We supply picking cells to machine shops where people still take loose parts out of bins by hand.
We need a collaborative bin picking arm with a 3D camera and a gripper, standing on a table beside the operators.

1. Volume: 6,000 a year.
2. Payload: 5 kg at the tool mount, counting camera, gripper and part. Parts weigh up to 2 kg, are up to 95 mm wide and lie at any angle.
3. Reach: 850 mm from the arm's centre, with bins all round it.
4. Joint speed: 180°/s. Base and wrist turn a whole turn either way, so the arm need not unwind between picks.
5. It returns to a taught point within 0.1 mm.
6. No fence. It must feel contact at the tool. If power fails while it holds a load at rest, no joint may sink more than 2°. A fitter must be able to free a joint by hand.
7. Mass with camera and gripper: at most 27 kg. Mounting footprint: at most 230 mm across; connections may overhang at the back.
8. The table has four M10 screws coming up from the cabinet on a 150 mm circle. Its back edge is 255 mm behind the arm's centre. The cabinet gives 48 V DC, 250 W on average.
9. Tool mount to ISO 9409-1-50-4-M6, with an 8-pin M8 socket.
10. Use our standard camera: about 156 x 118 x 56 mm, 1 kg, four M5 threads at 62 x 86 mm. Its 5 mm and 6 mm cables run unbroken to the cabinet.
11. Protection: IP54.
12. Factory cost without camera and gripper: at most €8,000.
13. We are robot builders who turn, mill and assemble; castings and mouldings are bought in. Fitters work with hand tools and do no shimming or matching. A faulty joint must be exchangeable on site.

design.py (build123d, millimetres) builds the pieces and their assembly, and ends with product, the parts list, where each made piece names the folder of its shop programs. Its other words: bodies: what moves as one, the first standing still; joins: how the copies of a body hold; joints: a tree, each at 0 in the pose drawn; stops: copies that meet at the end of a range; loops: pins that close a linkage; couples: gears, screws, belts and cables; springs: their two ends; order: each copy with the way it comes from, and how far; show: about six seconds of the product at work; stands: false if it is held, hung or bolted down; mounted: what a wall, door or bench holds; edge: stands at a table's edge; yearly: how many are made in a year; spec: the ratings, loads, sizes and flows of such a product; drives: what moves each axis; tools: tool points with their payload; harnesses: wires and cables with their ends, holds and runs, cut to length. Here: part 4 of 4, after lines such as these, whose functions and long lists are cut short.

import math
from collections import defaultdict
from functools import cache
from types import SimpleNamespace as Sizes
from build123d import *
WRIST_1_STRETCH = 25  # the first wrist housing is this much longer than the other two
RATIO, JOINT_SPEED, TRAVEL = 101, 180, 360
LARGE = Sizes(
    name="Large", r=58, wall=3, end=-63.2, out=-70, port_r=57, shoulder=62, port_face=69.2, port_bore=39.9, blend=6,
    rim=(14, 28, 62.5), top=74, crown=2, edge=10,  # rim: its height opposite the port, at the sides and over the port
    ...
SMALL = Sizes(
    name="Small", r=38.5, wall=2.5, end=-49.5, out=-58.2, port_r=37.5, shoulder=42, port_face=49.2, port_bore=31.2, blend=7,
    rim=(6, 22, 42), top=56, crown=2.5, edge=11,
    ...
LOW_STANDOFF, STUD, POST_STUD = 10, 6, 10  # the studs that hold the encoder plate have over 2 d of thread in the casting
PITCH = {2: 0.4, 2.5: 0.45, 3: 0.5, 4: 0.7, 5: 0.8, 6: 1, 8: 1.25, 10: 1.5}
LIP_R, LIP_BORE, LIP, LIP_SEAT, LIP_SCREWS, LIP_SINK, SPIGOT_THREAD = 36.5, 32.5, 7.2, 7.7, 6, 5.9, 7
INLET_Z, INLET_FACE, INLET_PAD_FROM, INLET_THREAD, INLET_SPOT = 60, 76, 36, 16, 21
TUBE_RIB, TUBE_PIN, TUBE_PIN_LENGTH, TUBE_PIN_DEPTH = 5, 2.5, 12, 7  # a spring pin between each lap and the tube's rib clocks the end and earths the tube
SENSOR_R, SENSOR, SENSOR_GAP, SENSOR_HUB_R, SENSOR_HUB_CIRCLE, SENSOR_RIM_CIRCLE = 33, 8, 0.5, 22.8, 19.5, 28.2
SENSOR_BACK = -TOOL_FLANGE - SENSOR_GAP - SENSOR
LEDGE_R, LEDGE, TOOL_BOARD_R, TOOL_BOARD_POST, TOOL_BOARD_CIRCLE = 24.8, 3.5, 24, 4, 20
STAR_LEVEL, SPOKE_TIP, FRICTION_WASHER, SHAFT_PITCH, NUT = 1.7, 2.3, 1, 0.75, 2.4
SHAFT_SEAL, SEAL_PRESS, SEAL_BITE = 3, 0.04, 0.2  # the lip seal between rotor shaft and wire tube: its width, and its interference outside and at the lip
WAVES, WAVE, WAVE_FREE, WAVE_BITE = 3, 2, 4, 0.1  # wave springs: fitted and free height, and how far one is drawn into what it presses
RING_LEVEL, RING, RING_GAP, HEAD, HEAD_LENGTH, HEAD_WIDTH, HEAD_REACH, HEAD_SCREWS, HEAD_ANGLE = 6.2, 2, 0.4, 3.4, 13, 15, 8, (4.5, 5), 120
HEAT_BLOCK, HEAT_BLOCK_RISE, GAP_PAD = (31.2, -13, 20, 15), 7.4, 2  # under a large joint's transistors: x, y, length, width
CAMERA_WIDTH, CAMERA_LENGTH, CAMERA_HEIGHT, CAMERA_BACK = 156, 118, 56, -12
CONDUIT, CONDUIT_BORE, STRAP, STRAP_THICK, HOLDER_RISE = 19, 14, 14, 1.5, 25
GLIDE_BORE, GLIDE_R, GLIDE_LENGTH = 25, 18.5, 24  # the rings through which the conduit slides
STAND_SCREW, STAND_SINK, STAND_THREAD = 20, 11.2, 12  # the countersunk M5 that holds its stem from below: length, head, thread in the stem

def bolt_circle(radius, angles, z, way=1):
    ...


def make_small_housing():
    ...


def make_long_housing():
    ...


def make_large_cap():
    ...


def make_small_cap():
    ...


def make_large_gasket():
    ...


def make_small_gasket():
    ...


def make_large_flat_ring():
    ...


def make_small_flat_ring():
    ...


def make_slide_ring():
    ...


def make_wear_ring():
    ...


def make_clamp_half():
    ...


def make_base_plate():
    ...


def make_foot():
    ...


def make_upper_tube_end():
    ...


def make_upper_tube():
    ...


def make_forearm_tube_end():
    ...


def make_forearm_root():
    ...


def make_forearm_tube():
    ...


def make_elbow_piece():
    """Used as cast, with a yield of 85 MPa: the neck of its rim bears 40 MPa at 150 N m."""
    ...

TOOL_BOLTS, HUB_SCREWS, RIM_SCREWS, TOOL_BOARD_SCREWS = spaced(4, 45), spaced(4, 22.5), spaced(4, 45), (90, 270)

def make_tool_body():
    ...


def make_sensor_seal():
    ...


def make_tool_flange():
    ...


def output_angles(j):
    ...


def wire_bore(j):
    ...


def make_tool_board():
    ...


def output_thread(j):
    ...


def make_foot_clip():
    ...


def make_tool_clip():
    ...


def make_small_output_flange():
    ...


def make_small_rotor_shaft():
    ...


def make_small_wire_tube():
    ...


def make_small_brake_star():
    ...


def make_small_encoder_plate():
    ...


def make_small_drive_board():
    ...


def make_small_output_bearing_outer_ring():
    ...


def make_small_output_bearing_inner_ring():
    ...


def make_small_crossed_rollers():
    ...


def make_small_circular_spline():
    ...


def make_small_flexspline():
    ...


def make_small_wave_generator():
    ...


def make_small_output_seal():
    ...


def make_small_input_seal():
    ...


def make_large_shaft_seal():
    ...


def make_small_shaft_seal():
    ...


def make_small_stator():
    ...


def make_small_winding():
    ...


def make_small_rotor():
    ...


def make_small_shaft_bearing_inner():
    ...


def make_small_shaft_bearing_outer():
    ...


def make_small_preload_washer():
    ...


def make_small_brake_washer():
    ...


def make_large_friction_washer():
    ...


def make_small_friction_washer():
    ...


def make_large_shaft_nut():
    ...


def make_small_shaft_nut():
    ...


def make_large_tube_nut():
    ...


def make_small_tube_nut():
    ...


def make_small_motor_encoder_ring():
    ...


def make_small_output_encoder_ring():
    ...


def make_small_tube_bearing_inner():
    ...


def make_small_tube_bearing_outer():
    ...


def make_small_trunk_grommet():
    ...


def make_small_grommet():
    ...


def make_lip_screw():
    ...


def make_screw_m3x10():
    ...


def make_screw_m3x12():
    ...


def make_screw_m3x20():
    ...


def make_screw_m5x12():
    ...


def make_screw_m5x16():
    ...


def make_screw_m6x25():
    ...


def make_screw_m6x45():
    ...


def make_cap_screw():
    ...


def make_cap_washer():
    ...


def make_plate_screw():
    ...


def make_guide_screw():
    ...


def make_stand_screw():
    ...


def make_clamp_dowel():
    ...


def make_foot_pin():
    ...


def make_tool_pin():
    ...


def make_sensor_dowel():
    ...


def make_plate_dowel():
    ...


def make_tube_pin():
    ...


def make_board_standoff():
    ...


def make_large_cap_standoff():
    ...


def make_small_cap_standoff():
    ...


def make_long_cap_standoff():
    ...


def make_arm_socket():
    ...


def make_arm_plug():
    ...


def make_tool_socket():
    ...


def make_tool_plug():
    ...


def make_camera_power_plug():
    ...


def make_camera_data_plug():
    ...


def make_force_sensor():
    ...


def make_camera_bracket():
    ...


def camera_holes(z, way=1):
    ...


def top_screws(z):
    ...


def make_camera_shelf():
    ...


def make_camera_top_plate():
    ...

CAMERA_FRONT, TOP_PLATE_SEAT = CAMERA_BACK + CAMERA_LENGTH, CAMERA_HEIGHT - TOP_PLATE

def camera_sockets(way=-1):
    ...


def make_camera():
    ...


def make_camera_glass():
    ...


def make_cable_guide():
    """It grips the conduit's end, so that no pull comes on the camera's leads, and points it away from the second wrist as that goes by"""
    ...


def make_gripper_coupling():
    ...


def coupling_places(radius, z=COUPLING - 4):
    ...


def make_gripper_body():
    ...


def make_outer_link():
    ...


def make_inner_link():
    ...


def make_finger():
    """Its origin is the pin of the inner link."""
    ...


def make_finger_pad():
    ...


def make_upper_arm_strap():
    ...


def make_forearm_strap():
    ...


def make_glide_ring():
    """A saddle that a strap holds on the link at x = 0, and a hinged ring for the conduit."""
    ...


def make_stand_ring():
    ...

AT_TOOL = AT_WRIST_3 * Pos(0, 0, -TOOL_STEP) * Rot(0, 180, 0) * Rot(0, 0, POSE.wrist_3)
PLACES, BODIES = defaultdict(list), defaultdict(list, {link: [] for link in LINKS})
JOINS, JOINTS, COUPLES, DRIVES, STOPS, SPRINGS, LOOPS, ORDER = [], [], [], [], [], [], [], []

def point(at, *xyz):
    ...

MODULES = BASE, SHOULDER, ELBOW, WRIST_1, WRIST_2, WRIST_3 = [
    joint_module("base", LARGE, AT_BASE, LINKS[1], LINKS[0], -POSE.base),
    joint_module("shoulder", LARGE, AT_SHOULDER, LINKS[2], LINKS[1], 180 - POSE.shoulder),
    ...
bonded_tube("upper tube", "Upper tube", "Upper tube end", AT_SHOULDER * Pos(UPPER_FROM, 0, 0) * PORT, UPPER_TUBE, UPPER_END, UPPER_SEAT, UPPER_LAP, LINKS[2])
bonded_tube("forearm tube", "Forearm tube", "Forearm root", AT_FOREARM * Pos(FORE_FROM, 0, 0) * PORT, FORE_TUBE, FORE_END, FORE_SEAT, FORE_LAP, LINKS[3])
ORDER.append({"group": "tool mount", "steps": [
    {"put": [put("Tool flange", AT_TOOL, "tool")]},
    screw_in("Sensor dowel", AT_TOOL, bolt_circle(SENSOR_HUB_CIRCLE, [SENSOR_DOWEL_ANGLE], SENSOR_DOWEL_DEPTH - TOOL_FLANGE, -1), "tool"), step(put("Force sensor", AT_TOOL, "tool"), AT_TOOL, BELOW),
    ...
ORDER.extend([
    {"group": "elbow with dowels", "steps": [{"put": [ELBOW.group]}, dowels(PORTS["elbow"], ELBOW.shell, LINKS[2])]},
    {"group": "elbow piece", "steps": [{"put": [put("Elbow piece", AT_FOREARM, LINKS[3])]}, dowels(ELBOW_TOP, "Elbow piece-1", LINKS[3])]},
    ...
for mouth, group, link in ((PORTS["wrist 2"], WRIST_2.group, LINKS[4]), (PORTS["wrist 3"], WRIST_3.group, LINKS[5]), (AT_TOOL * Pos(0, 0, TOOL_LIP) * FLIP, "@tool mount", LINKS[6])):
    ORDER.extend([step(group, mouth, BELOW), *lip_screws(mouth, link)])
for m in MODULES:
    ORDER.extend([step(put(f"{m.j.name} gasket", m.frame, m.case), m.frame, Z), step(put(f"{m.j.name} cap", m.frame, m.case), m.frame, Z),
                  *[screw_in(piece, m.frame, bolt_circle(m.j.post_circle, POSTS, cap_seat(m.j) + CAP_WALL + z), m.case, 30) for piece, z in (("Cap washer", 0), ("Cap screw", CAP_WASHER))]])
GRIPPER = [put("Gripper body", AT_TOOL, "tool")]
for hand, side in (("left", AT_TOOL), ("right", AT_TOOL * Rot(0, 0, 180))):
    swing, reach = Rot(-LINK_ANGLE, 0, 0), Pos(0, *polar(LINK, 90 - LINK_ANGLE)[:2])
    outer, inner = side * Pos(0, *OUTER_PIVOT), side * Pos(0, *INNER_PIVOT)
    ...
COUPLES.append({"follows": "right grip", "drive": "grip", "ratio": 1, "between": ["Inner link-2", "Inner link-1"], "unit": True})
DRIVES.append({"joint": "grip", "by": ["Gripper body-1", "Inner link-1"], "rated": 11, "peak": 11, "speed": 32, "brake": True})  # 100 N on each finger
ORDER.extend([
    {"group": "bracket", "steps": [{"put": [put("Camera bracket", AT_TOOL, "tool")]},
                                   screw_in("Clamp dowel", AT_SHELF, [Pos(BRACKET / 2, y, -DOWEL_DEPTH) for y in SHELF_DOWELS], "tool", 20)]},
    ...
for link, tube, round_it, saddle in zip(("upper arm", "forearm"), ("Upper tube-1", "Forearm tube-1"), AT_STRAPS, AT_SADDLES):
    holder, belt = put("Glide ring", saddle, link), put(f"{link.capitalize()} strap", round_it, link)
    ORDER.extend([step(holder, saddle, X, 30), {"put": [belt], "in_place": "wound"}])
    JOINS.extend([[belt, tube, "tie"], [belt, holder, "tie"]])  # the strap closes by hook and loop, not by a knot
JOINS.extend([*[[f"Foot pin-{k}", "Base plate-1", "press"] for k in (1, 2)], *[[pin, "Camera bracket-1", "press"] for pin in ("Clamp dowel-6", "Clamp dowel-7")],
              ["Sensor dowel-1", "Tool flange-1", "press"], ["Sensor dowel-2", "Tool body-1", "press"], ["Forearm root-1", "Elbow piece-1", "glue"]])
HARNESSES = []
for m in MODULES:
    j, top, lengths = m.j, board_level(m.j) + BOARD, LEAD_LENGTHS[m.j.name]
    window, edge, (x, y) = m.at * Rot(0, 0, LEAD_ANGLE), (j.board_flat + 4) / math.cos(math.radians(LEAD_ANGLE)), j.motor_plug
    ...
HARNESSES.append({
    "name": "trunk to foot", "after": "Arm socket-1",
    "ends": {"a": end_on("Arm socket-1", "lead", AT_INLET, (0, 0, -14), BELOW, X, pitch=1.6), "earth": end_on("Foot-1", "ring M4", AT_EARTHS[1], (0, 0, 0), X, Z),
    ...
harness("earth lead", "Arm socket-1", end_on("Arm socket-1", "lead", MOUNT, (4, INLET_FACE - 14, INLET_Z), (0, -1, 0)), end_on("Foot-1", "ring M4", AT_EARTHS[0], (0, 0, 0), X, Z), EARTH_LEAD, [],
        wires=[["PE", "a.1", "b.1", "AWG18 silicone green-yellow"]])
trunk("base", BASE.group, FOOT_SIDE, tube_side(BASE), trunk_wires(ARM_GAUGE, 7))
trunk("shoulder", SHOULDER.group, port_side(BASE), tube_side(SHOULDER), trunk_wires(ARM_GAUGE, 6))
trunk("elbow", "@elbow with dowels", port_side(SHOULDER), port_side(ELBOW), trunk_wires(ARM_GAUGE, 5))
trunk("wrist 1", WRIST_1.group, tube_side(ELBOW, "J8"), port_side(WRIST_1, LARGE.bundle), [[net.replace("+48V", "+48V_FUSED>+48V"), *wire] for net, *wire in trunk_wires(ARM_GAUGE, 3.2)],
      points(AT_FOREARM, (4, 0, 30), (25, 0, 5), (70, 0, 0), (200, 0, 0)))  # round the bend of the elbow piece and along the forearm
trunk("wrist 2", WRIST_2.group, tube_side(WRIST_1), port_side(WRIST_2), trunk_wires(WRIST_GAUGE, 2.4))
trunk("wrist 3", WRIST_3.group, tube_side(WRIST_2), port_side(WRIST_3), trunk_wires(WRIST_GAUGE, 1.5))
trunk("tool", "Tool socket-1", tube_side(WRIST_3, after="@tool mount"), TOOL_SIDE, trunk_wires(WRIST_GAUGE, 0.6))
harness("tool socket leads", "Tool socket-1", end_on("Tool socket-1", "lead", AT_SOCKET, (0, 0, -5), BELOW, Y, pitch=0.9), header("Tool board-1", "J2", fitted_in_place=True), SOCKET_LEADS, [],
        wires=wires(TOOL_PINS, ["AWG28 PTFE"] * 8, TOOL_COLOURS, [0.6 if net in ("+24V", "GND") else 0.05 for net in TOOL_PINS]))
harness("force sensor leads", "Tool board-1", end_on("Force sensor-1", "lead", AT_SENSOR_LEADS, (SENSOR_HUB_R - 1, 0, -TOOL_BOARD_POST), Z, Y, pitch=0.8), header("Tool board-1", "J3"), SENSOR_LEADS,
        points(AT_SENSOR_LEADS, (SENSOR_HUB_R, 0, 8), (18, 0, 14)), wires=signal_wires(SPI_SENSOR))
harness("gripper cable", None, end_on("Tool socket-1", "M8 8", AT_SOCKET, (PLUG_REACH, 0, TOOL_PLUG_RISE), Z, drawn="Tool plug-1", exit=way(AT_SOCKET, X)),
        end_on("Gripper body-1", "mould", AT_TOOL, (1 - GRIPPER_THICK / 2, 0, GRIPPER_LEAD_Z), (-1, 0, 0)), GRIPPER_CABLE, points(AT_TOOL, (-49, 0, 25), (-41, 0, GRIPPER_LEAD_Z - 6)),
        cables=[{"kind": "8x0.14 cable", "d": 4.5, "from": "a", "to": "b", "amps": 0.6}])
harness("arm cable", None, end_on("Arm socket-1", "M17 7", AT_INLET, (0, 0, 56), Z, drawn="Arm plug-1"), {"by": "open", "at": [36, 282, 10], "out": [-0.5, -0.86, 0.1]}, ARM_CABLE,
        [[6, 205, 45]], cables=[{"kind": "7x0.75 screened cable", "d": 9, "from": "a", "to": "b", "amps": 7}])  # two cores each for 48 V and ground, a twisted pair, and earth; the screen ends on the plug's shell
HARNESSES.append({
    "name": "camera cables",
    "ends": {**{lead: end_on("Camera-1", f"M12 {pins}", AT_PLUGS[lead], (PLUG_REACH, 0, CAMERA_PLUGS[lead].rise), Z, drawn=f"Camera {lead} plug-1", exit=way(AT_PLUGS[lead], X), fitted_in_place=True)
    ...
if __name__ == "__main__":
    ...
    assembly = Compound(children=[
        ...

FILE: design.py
        *[at * make_large_friction_washer() for at in PLACES["Large friction washer"]],  # Large friction washer
        *[at * make_large_shaft_nut() for at in PLACES["Large shaft nut"]],  # Large shaft nut
        *[at * make_large_tube_nut() for at in PLACES["Large tube nut"]],  # Large tube nut
        *[at * make_board_standoff() for at in PLACES["Board standoff"]],  # Board standoff
        *[at * make_large_cap_standoff() for at in PLACES["Large cap standoff"]],  # Large cap standoff
        *[at * make_long_housing() for at in PLACES["Long housing"]],  # Long housing
        *[at * make_small_shaft_bearing_outer() for at in PLACES["Small shaft bearing outer"]],  # Small shaft bearing outer
        *[at * make_small_shaft_bearing_inner() for at in PLACES["Small shaft bearing inner"]],  # Small shaft bearing inner
        *[at * make_small_stator() for at in PLACES["Small stator"]],  # Small stator
        *[at * make_small_winding() for at in PLACES["Small winding"]],  # Small winding
        *[at * make_small_rotor_shaft() for at in PLACES["Small rotor shaft"]],  # Small rotor shaft
        *[at * make_small_rotor() for at in PLACES["Small rotor"]],  # Small rotor
        *[at * make_small_flexspline() for at in PLACES["Small flexspline"]],  # Small flexspline
        *[at * make_small_wave_generator() for at in PLACES["Small wave generator"]],  # Small wave generator
        *[at * make_small_circular_spline() for at in PLACES["Small circular spline"]],  # Small circular spline
        *[at * make_small_output_bearing_inner_ring() for at in PLACES["Small output bearing inner ring"]],  # Small output bearing inner ring
        *[at * make_small_output_bearing_outer_ring() for at in PLACES["Small output bearing outer ring"]],  # Small output bearing outer ring
        *[at * make_small_crossed_rollers() for at in PLACES["Small crossed rollers"]],  # Small crossed rollers
        *[at * make_small_output_seal() for at in PLACES["Small output seal"]],  # Small output seal
        *[at * make_small_input_seal() for at in PLACES["Small input seal"]],  # Small input seal
        *[at * make_small_output_flange() for at in PLACES["Small output flange"]],  # Small output flange
        *[at * make_small_wire_tube() for at in PLACES["Small wire tube"]],  # Small wire tube
        *[at * make_small_brake_star() for at in PLACES["Small brake star"]],  # Small brake star
        *[at * make_small_brake_washer() for at in PLACES["Small brake washer"]],  # Small brake washer
        *[at * make_small_motor_encoder_ring() for at in PLACES["Small motor encoder ring"]],  # Small motor encoder ring
        *[at * make_small_output_encoder_ring() for at in PLACES["Small output encoder ring"]],  # Small output encoder ring
        *[at * make_small_encoder_plate() for at in PLACES["Small encoder plate"]],  # Small encoder plate
        *[at * make_small_tube_bearing_outer() for at in PLACES["Small tube bearing outer"]],  # Small tube bearing outer
        *[at * make_small_tube_bearing_inner() for at in PLACES["Small tube bearing inner"]],  # Small tube bearing inner
        *[at * make_small_trunk_grommet() for at in PLACES["Small trunk grommet"]],  # Small trunk grommet
        *[at * make_small_drive_board() for at in PLACES["Small drive board"]],  # Small drive board
        *[at * make_small_grommet() for at in PLACES["Small grommet"]],  # Small grommet
        *[at * make_small_preload_washer() for at in PLACES["Small preload washer"]],  # Small preload washer
        *[at * make_screw_m3x20() for at in PLACES["Screw M3x20"]],  # Screw M3x20
        *[at * make_screw_m3x12() for at in PLACES["Screw M3x12"]],  # Screw M3x12
        *[at * make_small_friction_washer() for at in PLACES["Small friction washer"]],  # Small friction washer
        *[at * make_small_shaft_nut() for at in PLACES["Small shaft nut"]],  # Small shaft nut
        *[at * make_small_tube_nut() for at in PLACES["Small tube nut"]],  # Small tube nut
        *[at * make_long_cap_standoff() for at in PLACES["Long cap standoff"]],  # Long cap standoff
        *[at * make_small_housing() for at in PLACES["Small housing"]],  # Small housing
        *[at * make_small_cap_standoff() for at in PLACES["Small cap standoff"]],  # Small cap standoff
        *[at * make_upper_tube() for at in PLACES["Upper tube"]],  # Upper tube
        *[at * make_upper_tube_end() for at in PLACES["Upper tube end"]],  # Upper tube end
        *[at * make_forearm_tube() for at in PLACES["Forearm tube"]],  # Forearm tube
        *[at * make_forearm_tube_end() for at in PLACES["Forearm tube end"]],  # Forearm tube end
        *[at * make_forearm_root() for at in PLACES["Forearm root"]],  # Forearm root
        *[at * make_tool_flange() for at in PLACES["Tool flange"]],  # Tool flange
        *[at * make_sensor_dowel() for at in PLACES["Sensor dowel"]],  # Sensor dowel
        *[at * make_tool_clip() for at in PLACES["Tool clip"]],  # Tool clip
        *[at * make_foot_clip() for at in PLACES["Foot clip"]],  # Foot clip
        *[at * make_force_sensor() for at in PLACES["Force sensor"]],  # Force sensor
        *[at * make_sensor_seal() for at in PLACES["Sensor seal"]],  # Sensor seal
        *[at * make_tool_body() for at in PLACES["Tool body"]],  # Tool body
        *[at * make_screw_m3x10() for at in PLACES["Screw M3x10"]],  # Screw M3x10
        *[at * make_tool_board() for at in PLACES["Tool board"]],  # Tool board
        *[at * make_tool_socket() for at in PLACES["Tool socket"]],  # Tool socket
        *[at * make_clamp_dowel() for at in PLACES["Clamp dowel"]],  # Clamp dowel
        *[at * make_elbow_piece() for at in PLACES["Elbow piece"]],  # Elbow piece
        *[at * make_base_plate() for at in PLACES["Base plate"]],  # Base plate
        *[at * make_foot_pin() for at in PLACES["Foot pin"]],  # Foot pin
        *[at * make_foot() for at in PLACES["Foot"]],  # Foot
        *[at * make_screw_m6x45() for at in PLACES["Screw M6x45"]],  # Screw M6x45
        *[at * make_arm_socket() for at in PLACES["Arm socket"]],  # Arm socket
        *[at * make_clamp_half() for at in PLACES["Clamp half"]],  # Clamp half
        *[at * make_screw_m5x16() for at in PLACES["Screw M5x16"]],  # Screw M5x16
        *[at * make_large_flat_ring() for at in PLACES["Large flat ring"]],  # Large flat ring
        *[at * make_lip_screw() for at in PLACES["Lip screw"]],  # Lip screw
        *[at * make_small_flat_ring() for at in PLACES["Small flat ring"]],  # Small flat ring
        *[at * make_slide_ring() for at in PLACES["Slide ring"]],  # Slide ring
        *[at * make_wear_ring() for at in PLACES["Wear ring"]],  # Wear ring
        *[at * make_large_shaft_seal() for at in PLACES["Large shaft seal"]],  # Large shaft seal
        *[at * make_small_shaft_seal() for at in PLACES["Small shaft seal"]],  # Small shaft seal
        *[at * make_plate_dowel() for at in PLACES["Plate dowel"]],  # Plate dowel
        *[at * make_tube_pin() for at in PLACES["Tube pin"]],  # Tube pin
        *[at * make_large_gasket() for at in PLACES["Large gasket"]],  # Large gasket
        *[at * make_large_cap() for at in PLACES["Large cap"]],  # Large cap
        *[at * make_cap_washer() for at in PLACES["Cap washer"]],  # Cap washer
        *[at * make_cap_screw() for at in PLACES["Cap screw"]],  # Cap screw
        *[at * make_small_gasket() for at in PLACES["Small gasket"]],  # Small gasket
        *[at * make_small_cap() for at in PLACES["Small cap"]],  # Small cap
        *[at * make_gripper_body() for at in PLACES["Gripper body"]],  # Gripper body
        *[at * make_outer_link() for at in PLACES["Outer link"]],  # Outer link
        *[at * make_inner_link() for at in PLACES["Inner link"]],  # Inner link
        *[at * make_finger() for at in PLACES["Finger"]],  # Finger
        *[at * make_finger_pad() for at in PLACES["Finger pad"]],  # Finger pad
        *[at * make_camera_bracket() for at in PLACES["Camera bracket"]],  # Camera bracket
        *[at * make_tool_pin() for at in PLACES["Tool pin"]],  # Tool pin
        *[at * make_gripper_coupling() for at in PLACES["Gripper coupling"]],  # Gripper coupling
        *[at * make_screw_m6x25() for at in PLACES["Screw M6x25"]],  # Screw M6x25
        *[at * make_camera_shelf() for at in PLACES["Camera shelf"]],  # Camera shelf
        *[at * make_screw_m5x12() for at in PLACES["Screw M5x12"]],  # Screw M5x12
        *[at * make_camera() for at in PLACES["Camera"]],  # Camera
        *[at * make_camera_glass() for at in PLACES["Camera glass"]],  # Camera glass
        *[at * make_camera_top_plate() for at in PLACES["Camera top plate"]],  # Camera top plate
        *[at * make_cable_guide() for at in PLACES["Cable guide"]],  # Cable guide
        *[at * make_guide_screw() for at in PLACES["Guide screw"]],  # Guide screw
        *[at * make_plate_screw() for at in PLACES["Plate screw"]],  # Plate screw
        *[at * make_camera_power_plug() for at in PLACES["Camera power plug"]],  # Camera power plug
        *[at * make_camera_data_plug() for at in PLACES["Camera data plug"]],  # Camera data plug
        *[at * make_tool_plug() for at in PLACES["Tool plug"]],  # Tool plug
        *[at * make_arm_plug() for at in PLACES["Arm plug"]],  # Arm plug
        *[at * make_stand_ring() for at in PLACES["Stand ring"]],  # Stand ring

        *[at * make_stand_screw() for at in PLACES["Stand screw"]],  # Stand screw
        *[at * make_glide_ring() for at in PLACES["Glide ring"]],  # Glide ring
        *[at * make_upper_arm_strap() for at in PLACES["Upper arm strap"]],  # Upper arm strap
        *[at * make_forearm_strap() for at in PLACES["Forearm strap"]],  # Forearm strap
    ])


# ================================================================ the product
GREY, DARK, BLUE, BRIGHT, BLACK = "#8b8a8e paint", "#6c6d6d paint", "#9fc5e4 plastic", "aluminium", "#3d3b32 paint"
CAST, WROUGHT = "aluminium A380", "aluminium 6061-T6"


def made(material, finish, *names):
    return {name: {"folder": name.lower().replace(" ", "_"), "material": material, "finish": finish} for name in names}


def both(*names):
    return [f"{j.name} {name}" for name in names for j in (LARGE, SMALL)]


def threads(places, size, depth, male=False, pitch=None):
    return [{"male": male, "d": size, "pitch": pitch or PITCH[size], "from": point(at, 0, 0, 0), "to": point(at, 0, 0, -depth)} for at in places]


def bought(name, material, finish, grams, **more):
    return {"bought": name, "material": material, "finish": finish, "grams": grams, **more}


def standoff_unit(length, stud, material, finish):
    return bought(f"male-female hexagon standoff M3 x {length} + {stud}, 5.5 across flats, {material}", material, finish, round(0.22 * length, 1),
                  threads=threads([Pos(0, 0, 0)], 3, stud, male=True) + threads([Pos(0, 0, length)], 3, STUD + 1))


def joint_units(j, frame, motor, bearing, steady, brake_force, grams):
    """What is bought for a joint of one size."""
    gear = f"strain wave reducer, hat type with crossed roller bearing and lip seals, frame {frame}, {RATIO} to 1 with the flexspline held, {j.rated} N m on average"
    steady = f"thin ball bearing {steady}ZZ, {2 * j.tube_bearing[0]:g} x {2 * j.tube_bearing[1]:g} x {j.tube_bearing[2]}"
    nut = lambda r, pitch, flats: bought(f"thin hexagon panel nut M{2 * r:g} x {pitch}, {flats} across flats", "steel", "zinc steel", round(flats ** 2 / 160, 1),
                                         threads=threads([Pos(0, 0, NUT)], 2 * r, NUT, pitch=pitch))
    wave = lambda size, r, turns, strip, force: bought(f"{'nested ' if turns > 1 else ''}wave spring washer {size}, {turns} x {strip} strip, {WAVE_FREE} free, {force} N at {WAVE} mm",
                                                       "spring steel", "steel", round(r * turns * strip / 9, 1), flexible=True)
    hat, cam, spline, outer, inner, rollers, stack, coils, magnets = grams  # the copper in the slots counts with the stack, the end turns as windings
    units = {
        "flexspline": bought(gear, "alloy steel", "bright steel", hat), "wave generator": bought(gear, "bearing steel", "bright steel", cam),
        "circular spline": bought(gear, "ductile iron", "grey steel", spline, threads=threads(bolt_circle(j.out_circle, output_angles(j), j.spline, -1), j.screw, output_thread(j))),
        "output bearing outer ring": bought(gear, "bearing steel", "blackened steel", outer), "output bearing inner ring": bought(gear, "bearing steel", "bright steel", inner),
        "crossed rollers": bought(gear, "bearing steel", "bright steel", rollers),
        "output seal": bought(gear, "rubber NBR", "black rubber", 1), "input seal": bought(gear, "rubber NBR", "black rubber", frame),
        "shaft seal": bought(f"rotary shaft lip seal without spring, type G, {2 * j.tube_bearing[0]:g} x {2 * j.seal_r:g} x {SHAFT_SEAL}", "rubber NBR", "black rubber", round(j.seal_r / 8, 1)),
        "stator": bought(f"stator of {motor}", "laminated silicon steel", "steel", stack), "winding": bought(f"stator of {motor}", "copper, potted", "copper", coils),
        "rotor": bought(f"rotor of {motor}", "steel ring with neodymium magnets", "nickel", magnets),
        "shaft bearing inner": {"bought": f"BEARING {bearing}"}, "shaft bearing outer": {"bought": f"BEARING {bearing}"},
        "tube bearing inner": bought(steady, "bearing steel", "bright steel", round(j.tube / 7, 1)), "tube bearing outer": bought(steady, "bearing steel", "bright steel", round(j.tube / 3, 1)),
        "preload washer": wave(f"for a {2 * j.bearing[1]:g} mm bearing bore", j.bearing[1], *j.preload_spring, 60),
        "brake washer": wave(f"{2 * j.star_root - 0.4:.0f} x {2 * j.neck + 0.8:.0f}", j.star_root, *j.brake_spring, brake_force),
        "friction washer": bought(f"slip clutch plate {2 * j.star_root:.0f} x {FRICTION_WASHER}, bore with two flats, dry lining of friction 0.3 to 0.4", "steel", "blackened steel", round(j.neck / 7, 1)),
        "shaft nut": nut(j.ring_bore, SHAFT_PITCH, j.shaft_nut), "tube nut": nut(j.tube, j.tube_pitch, j.tube_nut),
        "motor encoder ring": bought(f"magnetic encoder ring {2 * j.ring_r}, bore {2 * j.ring_bore}, incremental", "stainless steel 430", "steel", round(j.ring_r ** 2 / 27)),
        "output encoder ring": bought(f"magnetic encoder ring {2 * j.ring_r}, bore {2 * j.tube:g}, absolute 19 bit", "stainless steel 430", "steel", round(j.ring_r ** 2 / 23)),
        "trunk grommet": bought(f"slit conical rubber cable grommet for a {2 * j.board_hole:g} mm hole, grips {j.bundle} mm", "rubber EPDM", "black rubber", round(j.board_hole / 9, 1)),
        "grommet": bought(f"rubber sleeve grommet for a {2 * wire_bore(j):.1f} mm bore", "rubber EPDM", "black rubber", 0.2)}
    return {f"{j.name} {name}": unit for name, unit in units.items()}


BRAKE_UNIT = "pull solenoid 12 V 3 W with catch pin and return spring, stroke 3"
CAMERA_UNIT = f"structured light 3D camera {CAMERA_WIDTH} x {CAMERA_LENGTH} x {CAMERA_HEIGHT}, 24 V, 10 gigabit Ethernet"
GRIPPER_UNIT = "electric two-finger gripper with motor and lead screw, 24 V, stroke 110, 100 N"
PIECES = {
    **made("aluminium A356", GREY, "Elbow piece"), **made(CAST, GREY, "Large housing", "Small housing", "Long housing"), **made(CAST, DARK, "Foot"),
    **made("mild steel S235", "#c4c6c4 paint", "Base plate"), **made("aluminium 6063-T6", BRIGHT, "Upper tube", "Forearm tube"),
    **made(WROUGHT, BRIGHT, "Upper tube end", "Forearm tube end", "Forearm root", "Clamp half", "Tool flange"), **made(WROUGHT, BLACK, "Camera bracket", "Camera shelf"),
    **made(WROUGHT, "#7d7f80 anodised aluminium", "Tool body"), **made("aluminium 5052-H32", BLACK, "Camera top plate"),
    **made("PC-ABS", BLUE, *both("cap")), **made("rubber NBR", "black rubber", *both("flat ring")), **made("PTFE", "white plastic", "Slide ring"), **made("PTFE", "#3a3a3c plastic", "Wear ring"),
    **made("rubber EPDM", "black rubber", *both("gasket")), **made("foam", "#55575a foam", "Sensor seal"),  # the foam is closed-cell silicone sponge
    **made("steel C45", "blackened steel", "Large output flange", *both("rotor shaft")), **made("aluminium 7075-T6", BRIGHT, "Small output flange"),
    **made("stainless steel 304", "stainless steel", *both("wire tube")), **made("alloy steel 42CrMo4", "blackened steel", *both("brake star")),
    **made(CAST, BRIGHT, *both("encoder plate")), **made("FR4", "green", *both("drive board"), "Tool board"),
    **joint_units(LARGE, 25, "frameless torque motor 70 x 22, bore 40, 48 V, 1.53 N m, 3100 rpm", 6805, 6702, 220, (120, 120, 275, 470, 160, 27, 247, 35, 134)),
    **joint_units(SMALL, 14, "frameless torque motor 50 x 8, bore 26, 48 V, 0.25 N m, 3800 rpm", 6803, 6700, 55, (42, 27, 72, 130, 60, 11, 40, 15, 33)),
    "Gap pad": bought(f"self-adhesive soft thermal gap pad {HEAT_BLOCK[2]} x {HEAT_BLOCK[3]} x {GAP_PAD}, 3 W/m K", "acrylic rubber", "grey rubber", 1.2),
    "Foot clip": bought(f"screw-on cable clamp, grips {LARGE.bundle} mm", "PA6", "black plastic", 0.5),
    "Tool clip": bought(f"screw-on cable clamp, grips {SMALL.bundle} mm", "PA6", "black plastic", 0.3),
    "Brake solenoid": bought(BRAKE_UNIT, "zinc steel", "zinc steel", 16),
    "Brake pin": bought(BRAKE_UNIT, "hardened steel", "bright steel", 6.5), "Brake spring": bought(BRAKE_UNIT, "spring steel", "steel", 0.1, flexible=True),
    "Motor read head": bought("incremental magnetic encoder read head, 3.3 V", "PBT-GF30", "#5b4636 plastic", 2,
                              threads=threads([Pos(HEAD_SCREWS[0], side * HEAD_SCREWS[1], HEAD) for side in (1, -1)], 2, HEAD)),
    "Output read head": bought("absolute magnetic encoder read head, SPI, 3.3 V", "PBT-GF30", "black plastic", 2),
    # Screws that carry load go in with threadlocker, which also seals the tool flange's through threads; no join says so
    **{name: {"bought": f"ISO4762 {name.split()[1]}"} for name in PLACES if name.startswith("Screw M")}, "Screw M6x45": {"bought": "ISO4762 M6x45", "finish": "blackened steel"},
    "Cap screw": {"bought": "ISO7380 M3x8", "finish": "stainless steel"}, "Cap washer": {"bought": "NYLON M3"},  # the washer seals the screw's hole
    "Plate screw": {"bought": "ISO7380 M4x10", "finish": "stainless steel"}, "Guide screw": {"bought": "ISO7380 M4x10", "finish": "stainless steel"},
    "Lip screw": bought("countersunk Torx screw ISO 14581 M3 x 10, class 10.9", "steel", "zinc steel", 0.6, threads=threads([Pos(0, 0, -1.25)], 3, 8.75, male=True)),
    "Clamp dowel": {"bought": "ISO2338 4x10"}, "Foot pin": {"bought": "ISO2338 8x16"}, "Tool pin": {"bought": "ISO2338 6x20"}, "Sensor dowel": {"bought": "ISO2338 3x8"},
    "Plate dowel": {"bought": "ISO2338 4x10"}, "Tube pin": bought(f"slotted spring pin ISO 8752 {TUBE_PIN} x {TUBE_PIN_LENGTH}", "stainless spring steel 301", "stainless steel", 0.3),
    "Board standoff": standoff_unit(LOW_STANDOFF, POST_STUD, "steel", "zinc steel"),  # tightened to 1.2 N m, 2 kN each
    **{f"{name} cap standoff": standoff_unit(length, STUD, "brass", "nickel") for name, length in (("Large", LARGE.standoff), ("Small", SMALL.standoff), ("Long", SMALL.standoff + WRIST_1_STRETCH))},
    "Arm socket": bought("M17 panel socket for power and bus, 6 pins and earth, 14 A", "brass", "nickel", 25,
                         threads=threads([Pos(0, 0, 0)], INLET_THREAD, 7, True, 1) + threads([Pos(0, 0, 13)], 16, 9, True, 0.75)),
    "Arm plug": bought("screened M17 cable plug, 6 pins and earth, 14 A", "PA6", "black plastic", 40, threads=threads([Pos(0, 0, 13)], 16, 9, False, 0.75)),
    "Tool socket": bought("M8 panel socket, 8 pins, 30 V, 1.5 A", "brass", "nickel", 4, threads=threads([Pos(0, 0, 0)], 8, 5, True, 0.5) + threads([Pos(0, 0, 8)], 8, 6, True, 1)),
    "Tool plug": bought("angled M8 cable plug, 8 pins", "PA6", "black plastic", 8, threads=threads([Pos(0, 0, 8)], 8, 6, False, 1)),
    "Camera power plug": bought("field-wireable angled M12 cable plug, 5 pins", "PA6", BLACK, 18, threads=threads([Pos(0, 0, 7)], 12, 6.5, False, 1)),
    "Camera data plug": bought("field-wireable angled M12 cable plug, X-coded, 8 pins", "PA6", BLACK, 25, threads=threads([Pos(0, 0, 7)], 12, 6.5, False, 1)),
    "Force sensor": bought("six-axis force and torque sensor element, 300 N, 40 N m, SPI, 3.3 V", "aluminium 7075-T6", BRIGHT, 70,
                           threads=threads(bolt_circle(SENSOR_RIM_CIRCLE, RIM_SCREWS, SENSOR_BACK, -1), 3, SENSOR)
                           + threads(bolt_circle(TOOL_BOARD_CIRCLE, TOOL_BOARD_SCREWS, SENSOR_BACK - TOOL_BOARD_POST, -1), 2, 4.5)),
    "Camera": bought(CAMERA_UNIT, "magnesium", BLACK, 975, threads=threads(camera_holes(0, -1), 5, 9) + threads(top_screws(TOP_PLATE_SEAT), 4, 8) + threads(camera_sockets(1), 12, 7, True, 1)),
    "Camera glass": bought(CAMERA_UNIT, "glass", "#101418 plastic", 5),
    "Cable guide": bought(f"hinged conduit end clamp {CONDUIT} with cable strain relief, on an angled foot", "PA6", BLACK, 7),
    "Gripper coupling": bought("tool coupling, robot side, ISO 9409-1-50-4-M6", WROUGHT, BRIGHT, 110, threads=threads(coupling_places(LIP_BORE), 3, SPIGOT_THREAD)),
    "Gripper body": bought(GRIPPER_UNIT, WROUGHT, "#5c5e5a paint", 700), "Outer link": bought(GRIPPER_UNIT, WROUGHT, "#8a8e8a paint", 13),
    "Inner link": bought(GRIPPER_UNIT, WROUGHT, BRIGHT, 12), "Finger": bought(GRIPPER_UNIT, WROUGHT, BRIGHT, 14), "Finger pad": bought(GRIPPER_UNIT, "rubber EPDM", "black rubber", 1),
    "Glide ring": bought(f"hinged glide ring, bore {GLIDE_BORE}, with strap saddle", "PA6", BLACK, 12),
    "Stand ring": bought(f"hinged steel glide ring with liner, bore {GLIDE_BORE}, on a stem tapped M5", "steel", BLACK, 75, threads=threads([Rot(180, 0, 0)], 5, STAND_THREAD)),
    "Stand screw": {"bought": f"ISO10642 M5x{STAND_SCREW}"},
    **{f"{link} strap": bought(f"hook-and-loop strap {STRAP} x {length}", "fabric webbing", "#4a4c4c fabric", 5) for link, length in (("Upper arm", 400), ("Forearm", 300))},
}

product = {
    "name": "Six-axis collaborative bin picking arm with wrist 3D camera",
    "yearly": 6000,
    "pieces": PIECES, "bodies": dict(BODIES), "joins": JOINS, "joints": JOINTS, "couples": COUPLES, "loops": LOOPS, "stops": STOPS, "springs": SPRINGS,
    "drives": DRIVES, "harnesses": HARNESSES, "order": ORDER,
    "tools": [{"on": "Tool flange-1", "at": point(AT_TOOL, 0, 0, 0), "payload_kg": 5}],
    "stands": False, "mounted": ["Base plate-1"], "edge": [0, 1, 255],
    "show": [{"move": {"base": -10, "shoulder": 10, "elbow": 30, "wrist 1": 13, "wrist 2": 1, "wrist 3": 30, "grip": 30}, "seconds": 1.4},
             {"move": {"shoulder": 24, "elbow": 36, "wrist 1": -7}, "seconds": 0.7},
             {"move": {"grip": -20}, "seconds": 1.7},
             {"move": {"base": 25, "shoulder": -5, "elbow": 25, "wrist 1": 25, "wrist 2": 35, "wrist 3": 0}, "seconds": 1},
             {"move": {"base": 65, "shoulder": 20, "elbow": 36, "wrist 1": -3, "wrist 2": 1, "wrist 3": -45}, "seconds": 1.1},
             {"move": {"grip": 10}, "seconds": 1},
             {"move": {"base": 155, "shoulder": 0, "elbow": 25, "wrist 1": 25, "wrist 3": 85}, "seconds": 1.2},
             {"move": {"base": 0, "shoulder": 0, "elbow": 0, "wrist 1": 0, "wrist 2": 0, "wrist 3": 0, "grip": 0}, "seconds": 1.6}],
    "spec": {"grams": 24300, "volts": 48, "watts": 200, "ip": 54, "mates": [["Tool flange-1", "PCD 50"], ["Foot-1", "PCD 150"]]},
}
